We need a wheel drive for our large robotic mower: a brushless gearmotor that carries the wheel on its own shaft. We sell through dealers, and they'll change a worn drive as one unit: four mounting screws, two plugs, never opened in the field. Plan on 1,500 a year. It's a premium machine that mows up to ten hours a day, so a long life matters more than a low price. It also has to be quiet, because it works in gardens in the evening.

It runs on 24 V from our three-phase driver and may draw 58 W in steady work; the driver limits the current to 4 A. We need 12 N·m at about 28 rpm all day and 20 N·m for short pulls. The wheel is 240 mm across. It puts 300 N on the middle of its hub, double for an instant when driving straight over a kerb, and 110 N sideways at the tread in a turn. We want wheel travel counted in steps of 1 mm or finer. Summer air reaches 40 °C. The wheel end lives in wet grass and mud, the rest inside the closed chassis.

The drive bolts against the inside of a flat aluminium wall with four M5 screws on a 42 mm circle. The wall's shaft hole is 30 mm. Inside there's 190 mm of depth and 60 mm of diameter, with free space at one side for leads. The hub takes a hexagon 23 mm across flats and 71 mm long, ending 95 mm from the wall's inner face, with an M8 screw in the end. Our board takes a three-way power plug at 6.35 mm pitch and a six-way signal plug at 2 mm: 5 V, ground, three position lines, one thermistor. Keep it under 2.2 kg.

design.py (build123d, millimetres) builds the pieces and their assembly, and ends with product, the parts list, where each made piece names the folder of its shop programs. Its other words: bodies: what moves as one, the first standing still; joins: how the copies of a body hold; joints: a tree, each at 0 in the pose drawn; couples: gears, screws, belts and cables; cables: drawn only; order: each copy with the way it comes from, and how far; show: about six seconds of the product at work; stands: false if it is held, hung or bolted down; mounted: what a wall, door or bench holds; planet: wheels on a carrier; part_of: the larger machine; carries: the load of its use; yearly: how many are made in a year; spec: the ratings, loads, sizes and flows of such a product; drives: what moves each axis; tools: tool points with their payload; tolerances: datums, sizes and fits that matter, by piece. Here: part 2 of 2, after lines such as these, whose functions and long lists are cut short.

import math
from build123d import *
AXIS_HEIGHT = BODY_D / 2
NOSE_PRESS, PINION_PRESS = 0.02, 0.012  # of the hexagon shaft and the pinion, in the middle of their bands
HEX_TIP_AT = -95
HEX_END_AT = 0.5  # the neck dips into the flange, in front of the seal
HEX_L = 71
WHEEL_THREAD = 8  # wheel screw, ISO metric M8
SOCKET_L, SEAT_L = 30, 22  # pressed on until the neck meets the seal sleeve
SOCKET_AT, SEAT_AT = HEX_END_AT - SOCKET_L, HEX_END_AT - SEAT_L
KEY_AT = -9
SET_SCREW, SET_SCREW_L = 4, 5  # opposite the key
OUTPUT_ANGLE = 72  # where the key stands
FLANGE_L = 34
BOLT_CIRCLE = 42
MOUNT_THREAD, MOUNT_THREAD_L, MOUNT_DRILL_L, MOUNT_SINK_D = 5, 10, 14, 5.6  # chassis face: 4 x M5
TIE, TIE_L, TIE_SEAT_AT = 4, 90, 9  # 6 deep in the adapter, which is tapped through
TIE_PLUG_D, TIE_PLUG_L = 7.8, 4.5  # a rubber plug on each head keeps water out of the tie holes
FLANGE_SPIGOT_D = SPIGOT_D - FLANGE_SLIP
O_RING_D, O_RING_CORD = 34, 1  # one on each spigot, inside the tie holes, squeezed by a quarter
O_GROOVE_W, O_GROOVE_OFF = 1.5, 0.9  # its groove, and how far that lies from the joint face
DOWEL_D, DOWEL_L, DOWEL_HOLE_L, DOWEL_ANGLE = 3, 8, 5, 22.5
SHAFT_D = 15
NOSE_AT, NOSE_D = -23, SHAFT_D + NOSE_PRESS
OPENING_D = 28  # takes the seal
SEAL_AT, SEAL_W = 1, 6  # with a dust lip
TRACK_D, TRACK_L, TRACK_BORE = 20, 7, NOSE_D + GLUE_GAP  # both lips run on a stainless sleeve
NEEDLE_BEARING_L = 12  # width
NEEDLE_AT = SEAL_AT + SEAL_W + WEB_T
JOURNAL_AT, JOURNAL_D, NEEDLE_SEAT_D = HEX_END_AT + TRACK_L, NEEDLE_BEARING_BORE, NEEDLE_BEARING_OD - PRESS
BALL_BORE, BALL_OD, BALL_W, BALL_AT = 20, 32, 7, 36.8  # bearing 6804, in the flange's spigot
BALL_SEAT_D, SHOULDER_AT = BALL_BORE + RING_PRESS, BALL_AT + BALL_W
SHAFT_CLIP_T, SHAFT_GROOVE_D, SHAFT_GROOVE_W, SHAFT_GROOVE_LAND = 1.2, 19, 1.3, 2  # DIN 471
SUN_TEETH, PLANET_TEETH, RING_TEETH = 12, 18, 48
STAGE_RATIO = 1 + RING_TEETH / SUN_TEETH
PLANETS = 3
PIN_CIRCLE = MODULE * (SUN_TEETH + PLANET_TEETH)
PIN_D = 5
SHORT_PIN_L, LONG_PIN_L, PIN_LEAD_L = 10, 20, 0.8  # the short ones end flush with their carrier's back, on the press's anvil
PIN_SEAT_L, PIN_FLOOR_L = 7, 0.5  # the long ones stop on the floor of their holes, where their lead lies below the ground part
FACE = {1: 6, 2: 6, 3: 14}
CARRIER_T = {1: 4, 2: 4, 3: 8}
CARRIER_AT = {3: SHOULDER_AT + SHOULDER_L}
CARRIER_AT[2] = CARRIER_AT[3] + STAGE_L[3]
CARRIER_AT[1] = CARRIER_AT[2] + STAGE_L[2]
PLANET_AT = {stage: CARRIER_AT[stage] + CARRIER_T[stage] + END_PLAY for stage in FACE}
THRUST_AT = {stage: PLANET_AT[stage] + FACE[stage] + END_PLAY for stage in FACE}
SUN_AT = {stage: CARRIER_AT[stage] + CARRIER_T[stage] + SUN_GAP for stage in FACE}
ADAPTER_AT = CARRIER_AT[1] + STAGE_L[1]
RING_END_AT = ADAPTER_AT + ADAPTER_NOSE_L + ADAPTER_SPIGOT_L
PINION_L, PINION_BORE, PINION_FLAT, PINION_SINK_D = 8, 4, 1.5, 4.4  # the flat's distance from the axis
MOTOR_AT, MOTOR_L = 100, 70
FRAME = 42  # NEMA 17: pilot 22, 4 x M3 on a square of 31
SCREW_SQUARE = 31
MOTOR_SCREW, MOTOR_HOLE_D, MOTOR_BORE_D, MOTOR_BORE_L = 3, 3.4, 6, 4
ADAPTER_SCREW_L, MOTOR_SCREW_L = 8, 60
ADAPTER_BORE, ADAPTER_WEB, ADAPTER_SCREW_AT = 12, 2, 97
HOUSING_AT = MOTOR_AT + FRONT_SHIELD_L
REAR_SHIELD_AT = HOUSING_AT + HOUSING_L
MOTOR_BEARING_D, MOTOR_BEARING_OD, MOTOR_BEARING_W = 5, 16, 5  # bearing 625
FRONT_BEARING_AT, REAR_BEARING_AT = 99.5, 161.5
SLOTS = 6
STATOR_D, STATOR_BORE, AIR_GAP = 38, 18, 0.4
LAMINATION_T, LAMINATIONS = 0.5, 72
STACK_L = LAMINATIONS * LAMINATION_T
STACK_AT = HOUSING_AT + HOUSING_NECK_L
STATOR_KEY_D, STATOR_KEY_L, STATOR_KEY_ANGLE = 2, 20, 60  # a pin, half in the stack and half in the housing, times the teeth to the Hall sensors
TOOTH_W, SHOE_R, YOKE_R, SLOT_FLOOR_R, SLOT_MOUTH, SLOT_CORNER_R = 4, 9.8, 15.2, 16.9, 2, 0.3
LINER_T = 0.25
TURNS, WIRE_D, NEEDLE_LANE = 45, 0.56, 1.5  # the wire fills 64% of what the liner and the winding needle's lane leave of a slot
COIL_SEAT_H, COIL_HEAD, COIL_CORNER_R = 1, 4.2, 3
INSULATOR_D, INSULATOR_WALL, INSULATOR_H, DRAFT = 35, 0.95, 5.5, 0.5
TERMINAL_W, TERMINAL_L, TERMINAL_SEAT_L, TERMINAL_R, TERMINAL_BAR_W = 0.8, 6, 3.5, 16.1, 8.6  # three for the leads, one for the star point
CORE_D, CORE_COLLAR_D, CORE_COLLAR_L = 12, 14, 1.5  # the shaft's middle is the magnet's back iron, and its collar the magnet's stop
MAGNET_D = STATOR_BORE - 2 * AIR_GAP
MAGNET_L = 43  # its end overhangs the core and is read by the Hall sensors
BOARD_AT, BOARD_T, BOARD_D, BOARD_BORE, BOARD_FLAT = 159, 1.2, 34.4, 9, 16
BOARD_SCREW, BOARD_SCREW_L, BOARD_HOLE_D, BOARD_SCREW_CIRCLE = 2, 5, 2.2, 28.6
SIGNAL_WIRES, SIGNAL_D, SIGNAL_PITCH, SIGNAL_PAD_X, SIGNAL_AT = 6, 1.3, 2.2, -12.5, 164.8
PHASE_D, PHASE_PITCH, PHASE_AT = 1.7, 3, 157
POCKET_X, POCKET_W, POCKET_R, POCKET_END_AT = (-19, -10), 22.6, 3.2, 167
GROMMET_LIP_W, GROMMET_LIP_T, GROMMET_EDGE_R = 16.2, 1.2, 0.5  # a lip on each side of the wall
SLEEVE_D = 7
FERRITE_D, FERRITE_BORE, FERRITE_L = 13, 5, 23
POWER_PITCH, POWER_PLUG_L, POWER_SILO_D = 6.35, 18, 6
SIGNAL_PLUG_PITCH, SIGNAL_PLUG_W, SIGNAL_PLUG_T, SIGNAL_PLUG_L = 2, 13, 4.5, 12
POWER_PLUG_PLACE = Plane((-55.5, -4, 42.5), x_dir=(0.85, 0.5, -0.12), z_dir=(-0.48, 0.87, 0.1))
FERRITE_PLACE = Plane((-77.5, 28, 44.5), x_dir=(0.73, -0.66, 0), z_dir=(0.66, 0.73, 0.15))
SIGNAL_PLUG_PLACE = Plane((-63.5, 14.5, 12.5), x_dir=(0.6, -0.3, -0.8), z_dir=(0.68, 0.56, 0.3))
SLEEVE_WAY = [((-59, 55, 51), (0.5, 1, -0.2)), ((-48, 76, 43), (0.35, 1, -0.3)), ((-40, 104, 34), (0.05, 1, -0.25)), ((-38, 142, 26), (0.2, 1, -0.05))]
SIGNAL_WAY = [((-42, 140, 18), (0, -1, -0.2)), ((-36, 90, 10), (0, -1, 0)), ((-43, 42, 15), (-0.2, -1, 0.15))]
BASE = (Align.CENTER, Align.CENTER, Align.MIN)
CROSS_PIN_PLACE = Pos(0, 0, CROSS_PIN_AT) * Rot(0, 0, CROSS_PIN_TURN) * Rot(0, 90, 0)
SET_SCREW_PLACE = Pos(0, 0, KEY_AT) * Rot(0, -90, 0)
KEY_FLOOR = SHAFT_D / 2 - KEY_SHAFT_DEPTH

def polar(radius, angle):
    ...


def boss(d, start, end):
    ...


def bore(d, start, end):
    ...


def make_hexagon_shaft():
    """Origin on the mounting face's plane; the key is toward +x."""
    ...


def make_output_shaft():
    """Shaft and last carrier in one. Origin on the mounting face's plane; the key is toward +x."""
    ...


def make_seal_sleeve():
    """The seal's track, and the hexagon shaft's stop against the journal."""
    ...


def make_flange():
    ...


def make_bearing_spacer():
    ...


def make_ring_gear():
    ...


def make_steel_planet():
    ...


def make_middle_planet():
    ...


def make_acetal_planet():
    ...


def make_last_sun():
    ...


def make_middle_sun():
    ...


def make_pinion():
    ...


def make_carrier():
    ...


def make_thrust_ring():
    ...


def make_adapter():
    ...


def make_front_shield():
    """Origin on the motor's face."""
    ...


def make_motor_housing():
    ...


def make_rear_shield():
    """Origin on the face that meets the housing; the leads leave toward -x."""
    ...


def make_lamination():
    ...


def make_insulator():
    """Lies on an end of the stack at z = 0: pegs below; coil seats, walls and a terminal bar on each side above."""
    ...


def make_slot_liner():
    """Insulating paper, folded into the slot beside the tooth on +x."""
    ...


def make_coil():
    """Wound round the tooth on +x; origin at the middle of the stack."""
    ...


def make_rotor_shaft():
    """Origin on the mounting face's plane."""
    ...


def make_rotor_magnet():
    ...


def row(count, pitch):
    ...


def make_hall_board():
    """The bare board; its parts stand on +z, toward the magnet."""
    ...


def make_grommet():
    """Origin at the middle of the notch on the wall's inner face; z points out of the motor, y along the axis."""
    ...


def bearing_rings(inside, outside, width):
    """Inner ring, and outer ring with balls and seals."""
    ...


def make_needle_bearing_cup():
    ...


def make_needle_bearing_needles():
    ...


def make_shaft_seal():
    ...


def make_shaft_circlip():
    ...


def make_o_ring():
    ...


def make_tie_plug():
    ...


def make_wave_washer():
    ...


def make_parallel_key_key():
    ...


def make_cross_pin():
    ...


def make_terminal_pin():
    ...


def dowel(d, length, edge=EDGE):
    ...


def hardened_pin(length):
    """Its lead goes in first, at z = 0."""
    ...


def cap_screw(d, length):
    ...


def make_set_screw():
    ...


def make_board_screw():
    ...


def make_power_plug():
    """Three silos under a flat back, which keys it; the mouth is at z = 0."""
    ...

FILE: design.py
def make_signal_plug():
    """The mouth is at z = 0, the lance windows face -y."""
    with BuildPart() as plug:
        Box(SIGNAL_PLUG_W, SIGNAL_PLUG_T, SIGNAL_PLUG_L, align=BASE)
        with Locations((0, 0, SIGNAL_PLUG_L - 1)):
            Box(SIGNAL_PLUG_W + 1.5, SIGNAL_PLUG_T, 1, align=BASE)  # finger grip
        with GridLocations(SIGNAL_PLUG_PITCH, 1, SIGNAL_WIRES, 1):
            Box(1, 1, 6, mode=Mode.SUBTRACT)
            with Locations((0, 0, SIGNAL_PLUG_L)):
                Box(1.5, 2.4, 6, mode=Mode.SUBTRACT)
            with Locations((0, -SIGNAL_PLUG_T / 2, 3)):
                Box(0.9, 1.6, 4, mode=Mode.SUBTRACT)
    return plug.part


def make_ferrite():
    with BuildPart() as sleeve:
        boss(FERRITE_D, 0, FERRITE_L)
        fillet(sleeve.edges().filter_by(GeomType.CIRCLE), 2)  # heat-shrink drawn over its ends
        bore(FERRITE_BORE, 0, FERRITE_L)
    return sleeve.part


# ================================================================ assembly
def station(at, angle=0):
    """A place on the axis, which runs along +y."""
    return Pos(0, at, AXIS_HEIGHT) * Rot(-90, 0, 0) * Rot(0, 0, angle)


def pin_places(stage, at):
    return [station(at, ANGLE[stage] + k * 360 / PLANETS) * Pos(PIN_CIRCLE / 2, 0) for k in range(PLANETS)]


def planet_places(stage):
    """In mesh: with its carrier at 0 a planet turns a gap to its sun, and from there it has rolled in the ring."""
    spin = 180 / PLANET_TEETH - ANGLE[stage] * RING_TEETH / PLANET_TEETH
    return [place * Rot(0, 0, spin) for place in pin_places(stage, PLANET_AT[stage])]


def world(x, y, at):
    """A point in the motor's own x and y, at a station."""
    return [x, at, AXIS_HEIGHT - y]


FLIP = Rot(180, 0, 0)
ANGLE = {stage: OUTPUT_ANGLE * STAGE_RATIO ** (3 - stage) for stage in range(4)}  # of each carrier; 0 is the rotor
TIES = PolarLocations(BOLT_CIRCLE / 2, 4).local_locations
CORNERS = GridLocations(SCREW_SQUARE, SCREW_SQUARE, 2, 2).local_locations
BOARD_SCREWS = PolarLocations(BOARD_SCREW_CIRCLE / 2, 2, 90).local_locations
O_RING_OFF = O_GROOVE_OFF + O_GROOVE_W / 2
TERMINAL_FOOT = INSULATOR_H - TERMINAL_SEAT_L

if __name__ == "__main__":
    output_inner, output_outer = bearing_rings(BALL_BORE, BALL_OD, BALL_W)
    motor_inner, motor_outer = bearing_rings(MOTOR_BEARING_D, MOTOR_BEARING_OD, MOTOR_BEARING_W)
    steel_planet, middle_planet, acetal_planet = make_steel_planet(), make_middle_planet(), make_acetal_planet()
    carrier, thrust_ring = make_carrier(), make_thrust_ring()
    lamination, insulator, liner, coil = make_lamination(), make_insulator(), make_slot_liner(), make_coil()
    short_pin, long_pin, terminal = hardened_pin(SHORT_PIN_L), hardened_pin(LONG_PIN_L), make_terminal_pin()
    o_ring, tie_plug = make_o_ring(), make_tie_plug()
    clocking_dowel, board_screw = dowel(DOWEL_D, DOWEL_L), make_board_screw()
    tie_screw, adapter_screw, motor_screw = cap_screw(TIE, TIE_L), cap_screw(MOTOR_SCREW, ADAPTER_SCREW_L), cap_screw(MOTOR_SCREW, MOTOR_SCREW_L)
    assembly = Compound(children=[
        station(0) * make_flange(),  # Flange-1
        station(0, OUTPUT_ANGLE) * make_hexagon_shaft(),  # Hexagon shaft-1
        station(0, OUTPUT_ANGLE) * make_output_shaft(),  # Output shaft-1
        station(KEY_AT, OUTPUT_ANGLE) * Plane.ZY.offset(-KEY_FLOOR).location * FLIP * make_parallel_key_key(),  # Key-1
        station(0, OUTPUT_ANGLE) * SET_SCREW_PLACE * Pos(0, 0, NOSE_D / 2 + SET_SCREW_L) * make_set_screw(),  # Set screw-1
        station(0, OUTPUT_ANGLE) * CROSS_PIN_PLACE * make_cross_pin(),  # Cross pin-1
        station(SEAL_AT) * make_shaft_seal(),  # Shaft seal-1
        station(HEX_END_AT) * make_seal_sleeve(),  # Seal sleeve-1
        station(SHOULDER_AT) * make_bearing_spacer(),  # Bearing spacer-1
        station(BALL_AT - SHAFT_CLIP_T) * make_shaft_circlip(),  # Shaft circlip-1
        station(BALL_AT) * output_outer,  # Output bearing outer ring-1
        station(BALL_AT) * output_inner,  # Output bearing inner ring-1
        station(NEEDLE_AT) * make_needle_bearing_cup(),  # Needle bearing cup-1
        station(NEEDLE_AT) * make_needle_bearing_needles(),  # Needle bearing needles-1
        station(FLANGE_L) * make_ring_gear(),  # Ring gear-1
        *[station(at - DOWEL_L / 2, DOWEL_ANGLE) * Pos(BOLT_CIRCLE / 2, 0) * clocking_dowel for at in (FLANGE_L, RING_END_AT)],  # Dowel
        *[station(at) * o_ring for at in (FLANGE_L + O_RING_OFF, RING_END_AT - O_RING_OFF)],  # O-ring
        *[station(TIE_SEAT_AT) * place * FLIP * tie_screw for place in TIES],  # Tie screw
        *[station(TIE_SEAT_AT - TIE - TIE_PLUG_L) * place * tie_plug for place in TIES],  # Tie plug
        *[place * long_pin for place in pin_places(3, CARRIER_AT[3] + CARRIER_T[3] - PIN_SEAT_L)],  # Long planet pin
        *[place * steel_planet for place in planet_places(3)],  # Steel planet
        station(SUN_AT[3], ANGLE[2]) * make_last_sun(),  # Last sun-1
        *[station(CARRIER_AT[stage], ANGLE[stage]) * carrier for stage in (1, 2)],  # Carrier
        station(SUN_AT[2], ANGLE[1]) * make_middle_sun(),  # Middle sun-1
        *[place * short_pin for stage in (1, 2) for place in pin_places(stage, CARRIER_AT[stage])],  # Short planet pin
        *[place * middle_planet for place in planet_places(2)],  # Middle planet
        *[place * acetal_planet for place in planet_places(1)],  # Acetal planet
        *[station(THRUST_AT[stage]) * thrust_ring for stage in (1, 2, 3)],  # Thrust ring
        station(ADAPTER_AT) * make_adapter(),  # Adapter-1
        *[station(ADAPTER_SCREW_AT) * place * FLIP * adapter_screw for place in CORNERS],  # Adapter screw
        station(MOTOR_AT) * make_front_shield(),  # Front shield-1
        station(HOUSING_AT) * make_motor_housing(),  # Motor housing-1
        station(REAR_SHIELD_AT) * make_rear_shield(),  # Rear shield-1
        *[station(MOTOR_AT + MOTOR_L - MOTOR_BORE_L) * place * motor_screw for place in CORNERS],  # Motor screw
        *[station(STACK_AT + k * LAMINATION_T) * lamination for k in range(LAMINATIONS)],  # Stator lamination
        station(STACK_AT + STACK_L - STATOR_KEY_L, STATOR_KEY_ANGLE) * Pos(STATOR_D / 2, 0) * dowel(STATOR_KEY_D, STATOR_KEY_L, STATOR_KEY_D / 10),  # Stator key-1
        station(STACK_AT) * FLIP * insulator,  # Insulator-1
        station(STACK_AT + STACK_L) * insulator,  # Insulator-2
        *[station(STACK_AT, k * 360 / SLOTS) * liner for k in range(SLOTS)],  # Slot liner
        *[station(STACK_AT + STACK_L + TERMINAL_FOOT) * Pos(-TERMINAL_R, y) * terminal for y in row(3, PHASE_PITCH)],  # Terminal pin
        station(STACK_AT - TERMINAL_FOOT) * Pos(TERMINAL_R, 0) * FLIP * terminal,  # Terminal pin-4
        *[station(STACK_AT + STACK_L / 2, k * 360 / SLOTS) * coil for k in range(SLOTS)],  # Stator coil
        station(0, ANGLE[0]) * make_rotor_shaft(),  # Rotor shaft-1
        station(SUN_AT[1], ANGLE[0]) * make_pinion(),  # Pinion-1
        station(STACK_AT) * make_rotor_magnet(),  # Rotor magnet-1
        *[station(at) * motor_outer for at in (FRONT_BEARING_AT, REAR_BEARING_AT)],  # Motor bearing outer ring
        *[station(at) * motor_inner for at in (FRONT_BEARING_AT, REAR_BEARING_AT)],  # Motor bearing inner ring
        station(REAR_BEARING_AT + MOTOR_BEARING_W) * make_wave_washer(),  # Wave washer-1
        station(BOARD_AT + BOARD_T) * FLIP * make_hall_board(),  # Hall board-1
        *[station(BOARD_AT) * place * FLIP * board_screw for place in BOARD_SCREWS],  # Board screw
        Plane(world(POCKET_X[0], 0, (REAR_SHIELD_AT + POCKET_END_AT) / 2), x_dir=(0, 0, 1), z_dir=(-1, 0, 0)).location * make_grommet(),  # Grommet-1
        FERRITE_PLACE.location * make_ferrite(),  # Ferrite sleeve-1
        POWER_PLUG_PLACE.location * make_power_plug(),  # Power plug-1
        SIGNAL_PLUG_PLACE.location * make_signal_plug(),  # Signal plug-1
    ])


# ================================================================ product
def copies(name, count):
    return [f"{name}-{k + 1}" for k in range(count)]


def via(point, way):
    return ["frame", list(Vector(point)), list(Vector(way).normalized())]


def on_plug(place, x, z, way):
    return via(place.from_local_coords((x, 0, z)), place.z_dir * way)


def in_bundle(way, k, count, radius):
    """Wire k of a round bundle that runs roughly along y."""
    across, up = polar(radius, 360 * k / count)
    return [via(Vector(point) + Vector(across, 0, up), heading) for point, heading in way]


def phase_wire(k, finish):
    """From its terminal pin, straight out through the grommet, and through sleeve and ferrite to its contact."""
    y = -row(3, PHASE_PITCH)[k]
    shift = FERRITE_PLACE.x_dir * polar(1, 120 * k)[0] + FERRITE_PLACE.y_dir * polar(1, 120 * k)[1]
    return {"d": PHASE_D, "finish": finish, "through": [
        via(world(-TERMINAL_R, y, PHASE_AT), (-1, 0, 0)),
        via(world(-FRAME / 2 - 2, y, PHASE_AT), (-1, 0, 0)),
        *in_bundle([(point, -Vector(heading)) for point, heading in SLEEVE_WAY[::-1]], k, 3, 1),
        *[via(FERRITE_PLACE.from_local_coords((0, 0, z)) + shift, -FERRITE_PLACE.z_dir) for z in (FERRITE_L - 1, 1)],
        on_plug(POWER_PLUG_PLACE, row(3, POWER_PITCH)[k], POWER_PLUG_L - 2, -1)]}


def signal_wire(k, finish):
    """From its pad on the back of the Hall board, through the grommet, to its contact."""
    y = row(SIGNAL_WIRES, SIGNAL_PITCH)[k]
    return {"d": SIGNAL_D, "finish": finish, "through": [
        via(world(SIGNAL_PAD_X, y, BOARD_AT + BOARD_T), (0, 1, 0)),
        via(world(POCKET_X[0] + GROMMET_LIP_T, y, SIGNAL_AT), (-1, 0, 0)),
        via(world(-FRAME / 2 - 2, y, SIGNAL_AT), (-1, 0, 0)),
        *in_bundle(SIGNAL_WAY, -k, SIGNAL_WIRES, 1.2),
        on_plug(SIGNAL_PLUG_PLACE, row(SIGNAL_WIRES, SIGNAL_PLUG_PITCH)[k], SIGNAL_PLUG_L - 2, -1)]}


def coil_link(first, last, lift):
    """Winding wire carried on round the front coil heads, from one tooth to another."""
    head, radius = STACK_AT - COIL_SEAT_H - COIL_HEAD, (SHOE_R + YOKE_R) / 2
    angles = range(60 * first, 60 * last + 1, 30)
    return {"d": WIRE_D, "finish": "copper", "through": [
        via(world(*polar(radius, a), head - (WIRE_D / 2 if a in (angles[0], angles[-1]) else lift)), (polar(1, a + 90)[0], 0, -polar(1, a + 90)[1])) for a in angles]}


def coil_end(angle, pin, way):
    """From the head of the coil at angle to the terminal pin that it is wrapped on; way is 1 at the rear, -1 at the front."""
    middle = STACK_AT + STACK_L / 2
    start = Vector(world(*polar(YOKE_R - 1.5, angle), middle + way * (STACK_L / 2 + COIL_SEAT_H + COIL_HEAD + WIRE_D / 2)))
    end = Vector(world(*pin, middle + way * (STACK_L / 2 + INSULATOR_H + WIRE_D)))
    return {"d": WIRE_D, "finish": "copper", "through": [via(point, end - start) for point in (start, end)]}


def made(folder, material, finish, **more):
    return {"folder": folder, "material": material, "finish": finish, **more}


def bought(name, material, finish, grams, **more):
    return {"bought": name, "material": material, "finish": finish, "grams": grams, **more}


def planet_pin(length):
    return bought(f"hardened dowel pin {PIN_D:g} m6 x {length}, steel, ISO 8734", "hardened steel, 60 HRC", "ground steel", round(0.153 * length, 1))


def band(d, at, size):
    """The tolerance of a shaft or bore on the piece's axis."""
    return {"at": [-d / 2, 0, at], "size": size}


def put(*names, way=None, travel=None, **more):
    return {"put": list(names), **({"from": way, "travel": travel} if way else {}), **more}


FRONT, REAR = [0, -1, 0], [0, 1, 0]
KEY_SIDE = list(Plane(station(0, OUTPUT_ANGLE)).x_dir)
PIN_SIDE = list(Plane(station(0, OUTPUT_ANGLE) * CROSS_PIN_PLACE).z_dir)
ALUMINIUM, CASE_STEEL, ALLOY_STEEL = "aluminium 6061-T6", "case-hardening steel 16MnCr5", "alloy steel 42CrMo4"
FREE_STEEL, SLEEVE_STEEL = "free-cutting steel 11SMnPb30", "stainless steel 420"
BLACK = "black anodised"
NEEDLE_BEARING = "drawn cup needle bearing HK1812, 18 x 24 x 12"
STACK, COILS = copies("Stator lamination", LAMINATIONS), copies("Stator coil", SLOTS)
LINERS, TERMINALS = copies("Slot liner", SLOTS), copies("Terminal pin", 4)
# by stage
GEARS = {1: copies("Acetal planet", PLANETS), 2: copies("Middle planet", PLANETS), 3: copies("Steel planet", PLANETS)}
PINS = {1: copies("Short planet pin", PLANETS), 2: copies("Short planet pin", 2 * PLANETS)[PLANETS:], 3: copies("Long planet pin", PLANETS)}
SUNS = {1: "Pinion-1", 2: "Middle sun-1", 3: "Last sun-1"}
CARRIERS = {1: "Carrier-1", 2: "Carrier-2", 3: "Output shaft-1"}
TURNING = {0: "rotor", 1: "first carrier", 2: "middle carrier", 3: "wheel"}  # the body and joint of each stage's carrier; the one before carries its sun
VOLTS, RATED_A = 24, 2.4
KT, OHMS = 0.062, 1.29  # N m per ampere, and resistance between two leads, both cold: 90 turns a phase, 0.62 T in the gap
# The gears pass 75%: each greased stage loses 3% in its meshes and 6% on its pins.
RATED_NM, PEAK_NM = 12, 20  # (2.4 or 4 A, less 0.16 idle) x KT x 125 x 75%, less 6.5% with a warm magnet; the mower's driver sets the limit of 4 A
# At the rated torque 24 W are heat, 10 of them in the hot winding. The case then stands 52 K over still air, and about 30 K when it is
# bolted to a metal chassis. The driver reads the thermistor and lowers the current from 85 C, and cuts it after a stall of 2 s.
WHEEL_RPM = (VOLTS - RATED_A * OHMS) / KT * 30 / math.pi / STAGE_RATIO**3
WHEEL_LOAD_N, WHEEL_THRUST_N, TYRE_R = 300, 110, 120
WHEEL_POINT = [0, HEX_TIP_AT + HEX_L / 2, AXIS_HEIGHT]
TYRE_POINT = [0, WHEEL_POINT[1], AXIS_HEIGHT - TYRE_R]

product = {
    "name": "Brushless planetary wheel gearmotor, 24 V, 125:1",
    "yearly": 1500,
    "pieces": {
        "Hexagon shaft": made("hexagon_shaft", "stainless steel 303", "stainless steel"),
        "Output shaft": made("output_shaft", CASE_STEEL, "steel"),
        "Seal sleeve": made("seal_sleeve", SLEEVE_STEEL, "stainless steel"),
        "Flange": made("flange", ALUMINIUM, "aluminium"),
        "Bearing spacer": made("bearing_spacer", FREE_STEEL, "steel"),
        "Ring gear": made("ring_gear", ALLOY_STEEL, "blackened steel"),
        "Steel planet": made("steel_planet", CASE_STEEL, "steel"),
        "Middle planet": made("middle_planet", CASE_STEEL, "steel"),
        "Acetal planet": made("acetal_planet", "acetal (POM)", "white plastic"),
        "Last sun": made("last_sun", CASE_STEEL, "steel"),
        "Middle sun": made("middle_sun", CASE_STEEL, "steel"),
        "Pinion": made("pinion", ALLOY_STEEL, "steel"),
        "Carrier": made("carrier", "steel C45", "steel"),
        "Thrust ring": made("thrust_ring", "spring steel", "steel"),
        "Adapter": made("adapter", ALUMINIUM, BLACK),
        "Front shield": made("front_shield", ALUMINIUM, BLACK),
        "Motor housing": made("motor_housing", "aluminium 6063-T6", BLACK),
        "Rear shield": made("rear_shield", ALUMINIUM, "grey anodised"),
        "Stator lamination": made("stator_lamination", "electrical steel M400-50A", "steel"),
        "Insulator": made("insulator", "PA6-GF30", "cream plastic"),
        "Rotor shaft": made("rotor_shaft", "steel C45", "steel"),
        "Hall board": made("hall_board", "FR4", "green"),
        "Grommet": made("grommet", "rubber NBR", "black rubber"),
        "Stator coil": bought(f"enamelled copper winding wire {WIRE_D}, class 155, {TURNS} turns", "copper", "copper", 10.2),
        "Slot liner": bought(f"slot insulation tape {LINER_T} x {STACK_L:g}, aramid on polyester, class 155", "PET", "white plastic", 0.3, flexible=True),
        "Terminal pin": bought(f"square bobbin pin {TERMINAL_W} x {TERMINAL_L}, tinned brass", "brass", "tin", 0.03),
        "Rotor magnet": bought(f"anisotropic bonded neodymium ring magnet {MAGNET_D:g} x {CORE_D} x {MAGNET_L}, 4 poles, Br 0.9 T", "bonded neodymium", "dark grey paint", 31),
        "Output bearing outer ring": {"bought": "BEARING 6804"},
        "Output bearing inner ring": {"bought": "BEARING 6804"},
        "Motor bearing outer ring": {"bought": "BEARING 625"},
        "Motor bearing inner ring": {"bought": "BEARING 625"},
        "Needle bearing cup": bought(NEEDLE_BEARING, "case-hardened sheet steel", "bright steel", 7.2),
        "Needle bearing needles": bought(NEEDLE_BEARING, "bearing steel 100Cr6 needles in a steel cage", "bright steel", 5.9),
        "Shaft seal": bought(f"rotary shaft seal {TRACK_D} x {OPENING_D} x {SEAL_W}, type AS with dust lip, nbr", "rubber", "black rubber", 3.5),
        "O-ring": {"bought": f"ORING {O_RING_D}x{O_RING_CORD}", "material": "rubber NBR"},
        "Tie plug": bought(f"rubber blanking plug {TIE_PLUG_D} x {TIE_PLUG_L}, nbr", "rubber NBR", "black rubber", 0.25),
        "Shaft circlip": bought("shaft circlip DIN 471 20 x 1.2, groove 19 x 1.3", "spring steel", "blackened spring steel", 1.3),
        "Wave washer": bought("wave spring washer for bearing 625, 15.6 x 12.8 x 0.2, 20 N", "spring steel", "bright steel", 0.1, flexible=True),
        "Key": bought("parallel key DIN6885 A 5 x 5 x 16, steel C45", "steel C45", "bright steel", 2.9),
        "Cross pin": bought("slotted spring pin ISO 8752 2 x 26, heavy duty, stainless", "stainless spring steel 301", "stainless steel", 0.4, flexible=True),
        "Long planet pin": planet_pin(LONG_PIN_L),
        "Short planet pin": planet_pin(SHORT_PIN_L),
        "Dowel": {"bought": f"ISO2338 {DOWEL_D}x{DOWEL_L}"},
        "Stator key": {"bought": f"ISO2338 {STATOR_KEY_D}x{STATOR_KEY_L}"},
        "Set screw": {"bought": f"ISO4026 M{SET_SCREW}x{SET_SCREW_L}", "finish": "stainless steel"},
        "Tie screw": {"bought": f"ISO4762 M{TIE}x{TIE_L}", "finish": "blackened steel"},
        "Adapter screw": {"bought": f"ISO4762 M{MOTOR_SCREW}x{ADAPTER_SCREW_L}", "finish": "blackened steel"},
        "Motor screw": {"bought": f"ISO4762 M{MOTOR_SCREW}x{MOTOR_SCREW_L}", "finish": "blackened steel"},
        "Board screw": {"bought": f"ISO7045 M{BOARD_SCREW}x{BOARD_SCREW_L}"},
        "Ferrite sleeve": bought("ferrite cable core 12 x 5 x 22 in heat-shrink", "ferrite", "black rubber", 11),
        "Power plug": bought("keyed plug, 3 crimp sockets at 6.35 pitch, 12 A", "PA6", "white plastic", 3),
        "Signal plug": bought("keyed plug, 6 crimp sockets at 2 pitch, 2 A", "PA6", "black plastic", 1),
    },
    "bodies": {
        "frame": ["Flange-1"],
        "wheel": ["Hexagon shaft-1", "Output shaft-1", "Seal sleeve-1", "Key-1", "Set screw-1", "Cross pin-1", "Shaft circlip-1", "Output bearing inner ring-1",
                   "Needle bearing needles-1", *PINS[3]],
        "middle carrier": ["Carrier-2", "Last sun-1", "Thrust ring-3", *PINS[2]],
        "first carrier": ["Carrier-1", "Middle sun-1", "Thrust ring-2", *PINS[1]],
        "rotor": ["Rotor shaft-1", "Rotor magnet-1", "Pinion-1", *copies("Motor bearing inner ring", 2)],
        **{name.lower(): [name] for names in GEARS.values() for name in names},
    },
    "joins": [
        ["Output bearing inner ring-1", "Output shaft-1", "press"],
        ["Needle bearing cup-1", "Flange-1", "press"],
        ["Shaft seal-1", "Flange-1", "press"],
        *[[plug, "Flange-1", "press"] for plug in copies("Tie plug", 4)],
        ["Seal sleeve-1", "Output shaft-1", "glue"],  # retaining compound, which also seals its bore
        ["Hexagon shaft-1", "Output shaft-1", "press"],
        ["Shaft circlip-1", "Output shaft-1", "snap"],
        ["Cross pin-1", "Hexagon shaft-1", "press"],
        ["Cross pin-1", "Output shaft-1", "press"],
        ["Dowel-1", "Flange-1", "press"],
        ["Dowel-2", "Adapter-1", "press"],
        *[[pin, CARRIERS[stage], "press"] for stage in PINS for pin in PINS[stage]],
        ["Last sun-1", "Carrier-2", "press"],
        ["Middle sun-1", "Carrier-1", "press"],
        ["Pinion-1", "Rotor shaft-1", "press"],
        ["Rotor magnet-1", "Rotor shaft-1", "glue"],
        ["Motor bearing inner ring-1", "Rotor shaft-1", "press"],
        ["Motor bearing outer ring-1", "Front shield-1", "glue"],  # retaining compound
        *[[a, b, "glue"] for a, b in zip(STACK, STACK[1:])],  # self-bonding varnish
        *[[sheet, "Motor housing-1", "glue"] for sheet in STACK],
        ["Stator key-1", "Motor housing-1", "glue"],
        *[[name, holder, "tie"] for name in COILS for holder in copies("Insulator", 2)],
        *[[pin, "Insulator-2", "press"] for pin in TERMINALS[:3]],
        [TERMINALS[3], "Insulator-1", "press"],
    ],
    "joints": [
        {"name": "wheel", "type": "hinge", "on": "frame", "moves": "wheel", "at": world(0, 0, BALL_AT), "axis": REAR},
        # the two inner carriers have no bearing: they float, centred by their planets
        *[{"name": name, "type": "hinge", "on": "frame", "moves": name, "at": world(0, 0, at), "axis": REAR}
          for name, at in (("middle carrier", CARRIER_AT[2]), ("first carrier", CARRIER_AT[1]), ("rotor", FRONT_BEARING_AT))],
        *[{"name": name.lower(), "type": "hinge", "on": TURNING[stage], "moves": name.lower(), "at": list((place * Pos(0, 0, FACE[stage] / 2)).position), "axis": REAR}
          for stage in GEARS for name, place in zip(GEARS[stage], planet_places(stage))],
    ],
    "couples": [
        *[{"follows": name.lower(), "drive": TURNING[stage], "ratio": -RING_TEETH / PLANET_TEETH, "between": [name, "Ring gear-1"], "planet": True}
          for stage in (3, 2, 1) for name in GEARS[stage]],
        *[{"follows": TURNING[stage - 1], "drive": TURNING[stage], "ratio": STAGE_RATIO, "between": [SUNS[stage], GEARS[stage][0]], "planet": True} for stage in (3, 2, 1)],
    ],
    "drives": [{"joint": "wheel", "by": ["Stator coil-1", "Rotor magnet-1"], "rated": RATED_NM, "peak": PEAK_NM, "speed": round(6 * WHEEL_RPM), "brake": False}],
    "tools": [{"on": "Hexagon shaft-1", "at": WHEEL_POINT, "payload_kg": 30}],  # the share of the mower that stands on this wheel
    # Rails, both from the mower's main board, which has the fuse and the current limit, and whose stop button disables the bridge:
    #   24 V, 2.4 A rated and 4 A peak: three-phase bridge > power plug > 3 x 0.75 mm2 > terminal pins > coils 3, 4, 5 > coils 6, 1, 2 > star pin
    #   5 V, 18 mA: signal plug > 6 x 0.25 mm2 (5 V, Hall U, V, W, ground, thermistor) > Hall board; the four signals go to the bridge's controller
    "cables": [
        *[phase_wire(k, finish) for k, finish in enumerate(("red plastic", "white plastic", "grey plastic"))],
        {"d": SLEEVE_D, "finish": "black rubber", "through": [via(*place) for place in SLEEVE_WAY]},
        *[signal_wire(k, finish) for k, finish in enumerate(("red plastic", "yellow plastic", "green plastic", "blue plastic", "grey plastic", "white plastic"))],
        *[coil_end(120 + 60 * k, (-TERMINAL_R, -y), 1) for k, y in enumerate(row(3, PHASE_PITCH))],
        *[coil_link(2 + k, 5 + k, 1.2 + 0.6 * k) for k in range(3)],
        *[coil_end(angle, (TERMINAL_R, 0), -1) for angle in (-60, 0, 60)],
    ],
    # Every screw goes in with thread locker, and the stages with 10 g of grease; neither is drawn
    "order": [
        {"group": "stator", "steps": [
            put(STACK[0]),
            *[put(sheet, way=REAR, travel=5) for sheet in STACK[1:]],
            put(*LINERS, way=REAR, travel=40),
            put("Insulator-1", way=FRONT, travel=10),
            put("Insulator-2", way=REAR, travel=10),
            put(*TERMINALS[:3], way=REAR, travel=10),
            put(TERMINALS[3], way=FRONT, travel=10),
            *[put(name, in_place="wound") for name in COILS]]},
        {"group": "rotor", "steps": [
            put("Rotor shaft-1"),
            put("Rotor magnet-1", way=REAR, travel=60),
            put("Motor bearing inner ring-1", "Motor bearing outer ring-1", way=FRONT, travel=30),
            put("Pinion-1", way=FRONT, travel=15)]},
        {"group": "rear end", "steps": [
            put("Rear shield-1"),
            put("Wave washer-1", way=FRONT, travel=20),
            put("Motor bearing inner ring-2", "Motor bearing outer ring-2", way=FRONT, travel=20),
            put("Grommet-1", way=FRONT, travel=20),
            put("Hall board-1", way=FRONT, travel=15),
            put(*copies("Board screw", 2), way=FRONT, travel=15)]},
        {"group": "motor", "steps": [
            put("Motor housing-1"),
            put("@stator", way=REAR, travel=55),
            put("Stator key-1", way=REAR, travel=30),
            put("Front shield-1", way=FRONT, travel=15),
            put("@rotor", way=REAR, travel=90),
            put("@rear end", way=REAR, travel=25),
            put(*copies("Motor screw", 4), way=REAR, travel=70),
            put("Adapter-1", way=FRONT, travel=25),
            put(*copies("Adapter screw", 4), way=FRONT, travel=30),
            put("Dowel-2", way=FRONT, travel=20),
            put("O-ring-2", way=FRONT, travel=20)]},
        {"group": "output shaft", "steps": [
            put("Output shaft-1"),
            put(*PINS[3], way=REAR, travel=15),
            put("Bearing spacer-1", way=FRONT, travel=75),
            put("Output bearing outer ring-1", "Output bearing inner ring-1", way=FRONT, travel=75),
            put("Shaft circlip-1", way=FRONT, travel=65)]},
        *[{"group": TURNING[stage], "steps": [
            put(CARRIERS[stage]),
            put(*PINS[stage], way=REAR, travel=10),
            put(SUNS[stage + 1], way=FRONT, travel=10)]} for stage in (2, 1)],
        put("Flange-1"),
        put("Needle bearing cup-1", "Needle bearing needles-1", way=REAR, travel=40),
        put("Shaft seal-1", way=FRONT, travel=10),
        put("Dowel-1", way=REAR, travel=20),
        put("O-ring-1", way=REAR, travel=15),
        put("@output shaft", way=REAR, travel=70),
        put("Seal sleeve-1", way=FRONT, travel=35),
        put("Key-1", way=KEY_SIDE, travel=25),
        put("Hexagon shaft-1", way=FRONT, travel=30),  # the press bears on the carrier's face, not on the bearings
        put("Cross pin-1", way=PIN_SIDE, travel=40),  # once its hole is reamed through both shafts
        put("Set screw-1", way=[-c for c in KEY_SIDE], travel=20),
        put(*GEARS[3], way=REAR, travel=20),
        put("Ring gear-1", way=REAR, travel=40),
        put("Thrust ring-3", way=REAR, travel=40),
        put("@middle carrier", way=REAR, travel=55),
        put(*GEARS[2], way=REAR, travel=30),
        put("Thrust ring-2", way=REAR, travel=25),
        put("@first carrier", way=REAR, travel=35),
        put(*GEARS[1], way=REAR, travel=20),
        put("Thrust ring-1", way=REAR, travel=10),
        put("@motor", way=REAR, travel=20),
        put(*copies("Tie screw", 4), way=FRONT, travel=200),

        put(*copies("Tie plug", 4), way=FRONT, travel=105),
        # the ferrite is threaded on, and the contacts are crimped to the wires before the plugs go over them
        put("Ferrite sleeve-1", way=list(-FERRITE_PLACE.z_dir), travel=30),
        put("Power plug-1", way=list(-POWER_PLUG_PLACE.z_dir), travel=20),
        put("Signal plug-1", way=list(-SIGNAL_PLUG_PLACE.z_dir), travel=15),
    ],
    "tolerances": {
        "Flange": {"features": [band(NEEDLE_SEAT_D, NEEDLE_AT + NEEDLE_BEARING_L / 2, "JS6"), band(FLANGE_SPIGOT_D, BALL_AT + BALL_W / 2, "h6")]},
        "Hexagon shaft": {"features": [band(SHAFT_D, SEAT_AT + SEAT_L / 4, "JS7")]},
        "Output shaft": {"features": [band(NOSE_D, KEY_AT, "js6"), band(BALL_SEAT_D, BALL_AT + BALL_W / 2, "js5")]},
        "Pinion": {"features": [band(PINION_BORE, PINION_L / 2, "JS7")]},
        "Rotor shaft": {"features": [band(PINION_BORE + PINION_PRESS, SUN_AT[1] + PINION_L / 2, "js5")]},
        "together": [["Hexagon shaft", "Output shaft"]],
    },
    "show": [{"move": {"wheel": 540}, "seconds": 3.5, "steady": True}, {"move": {"wheel": 180}, "seconds": 2.5, "steady": True}],
    "carries": [{"on": ["Hexagon shaft-1"], "newtons": WHEEL_LOAD_N, "way": [0, 0, 1]}],
    "stands": False,
    "mounted": ["Flange-1"],
    "part_of": "robotic lawn mower",
    "spec": {
        "grams": 1776,
        "volts": VOLTS,
        "watts": round(VOLTS * RATED_A),
        "mates": [["Flange-1", f"PCD {BOLT_CIRCLE}"], ["Flange-1", f"M{MOUNT_THREAD}"], ["Hexagon shaft-1", f"M{WHEEL_THREAD}"]],
        "loads": [
            {"joint": "wheel", "newton_metres": PEAK_NM},
            {"on": "Hexagon shaft-1", "newtons": WHEEL_LOAD_N, "way": [0, 0, 1], "at": WHEEL_POINT},
            {"on": "Hexagon shaft-1", "newtons": WHEEL_THRUST_N, "way": FRONT, "at": TYRE_POINT},
        ],
    },
}
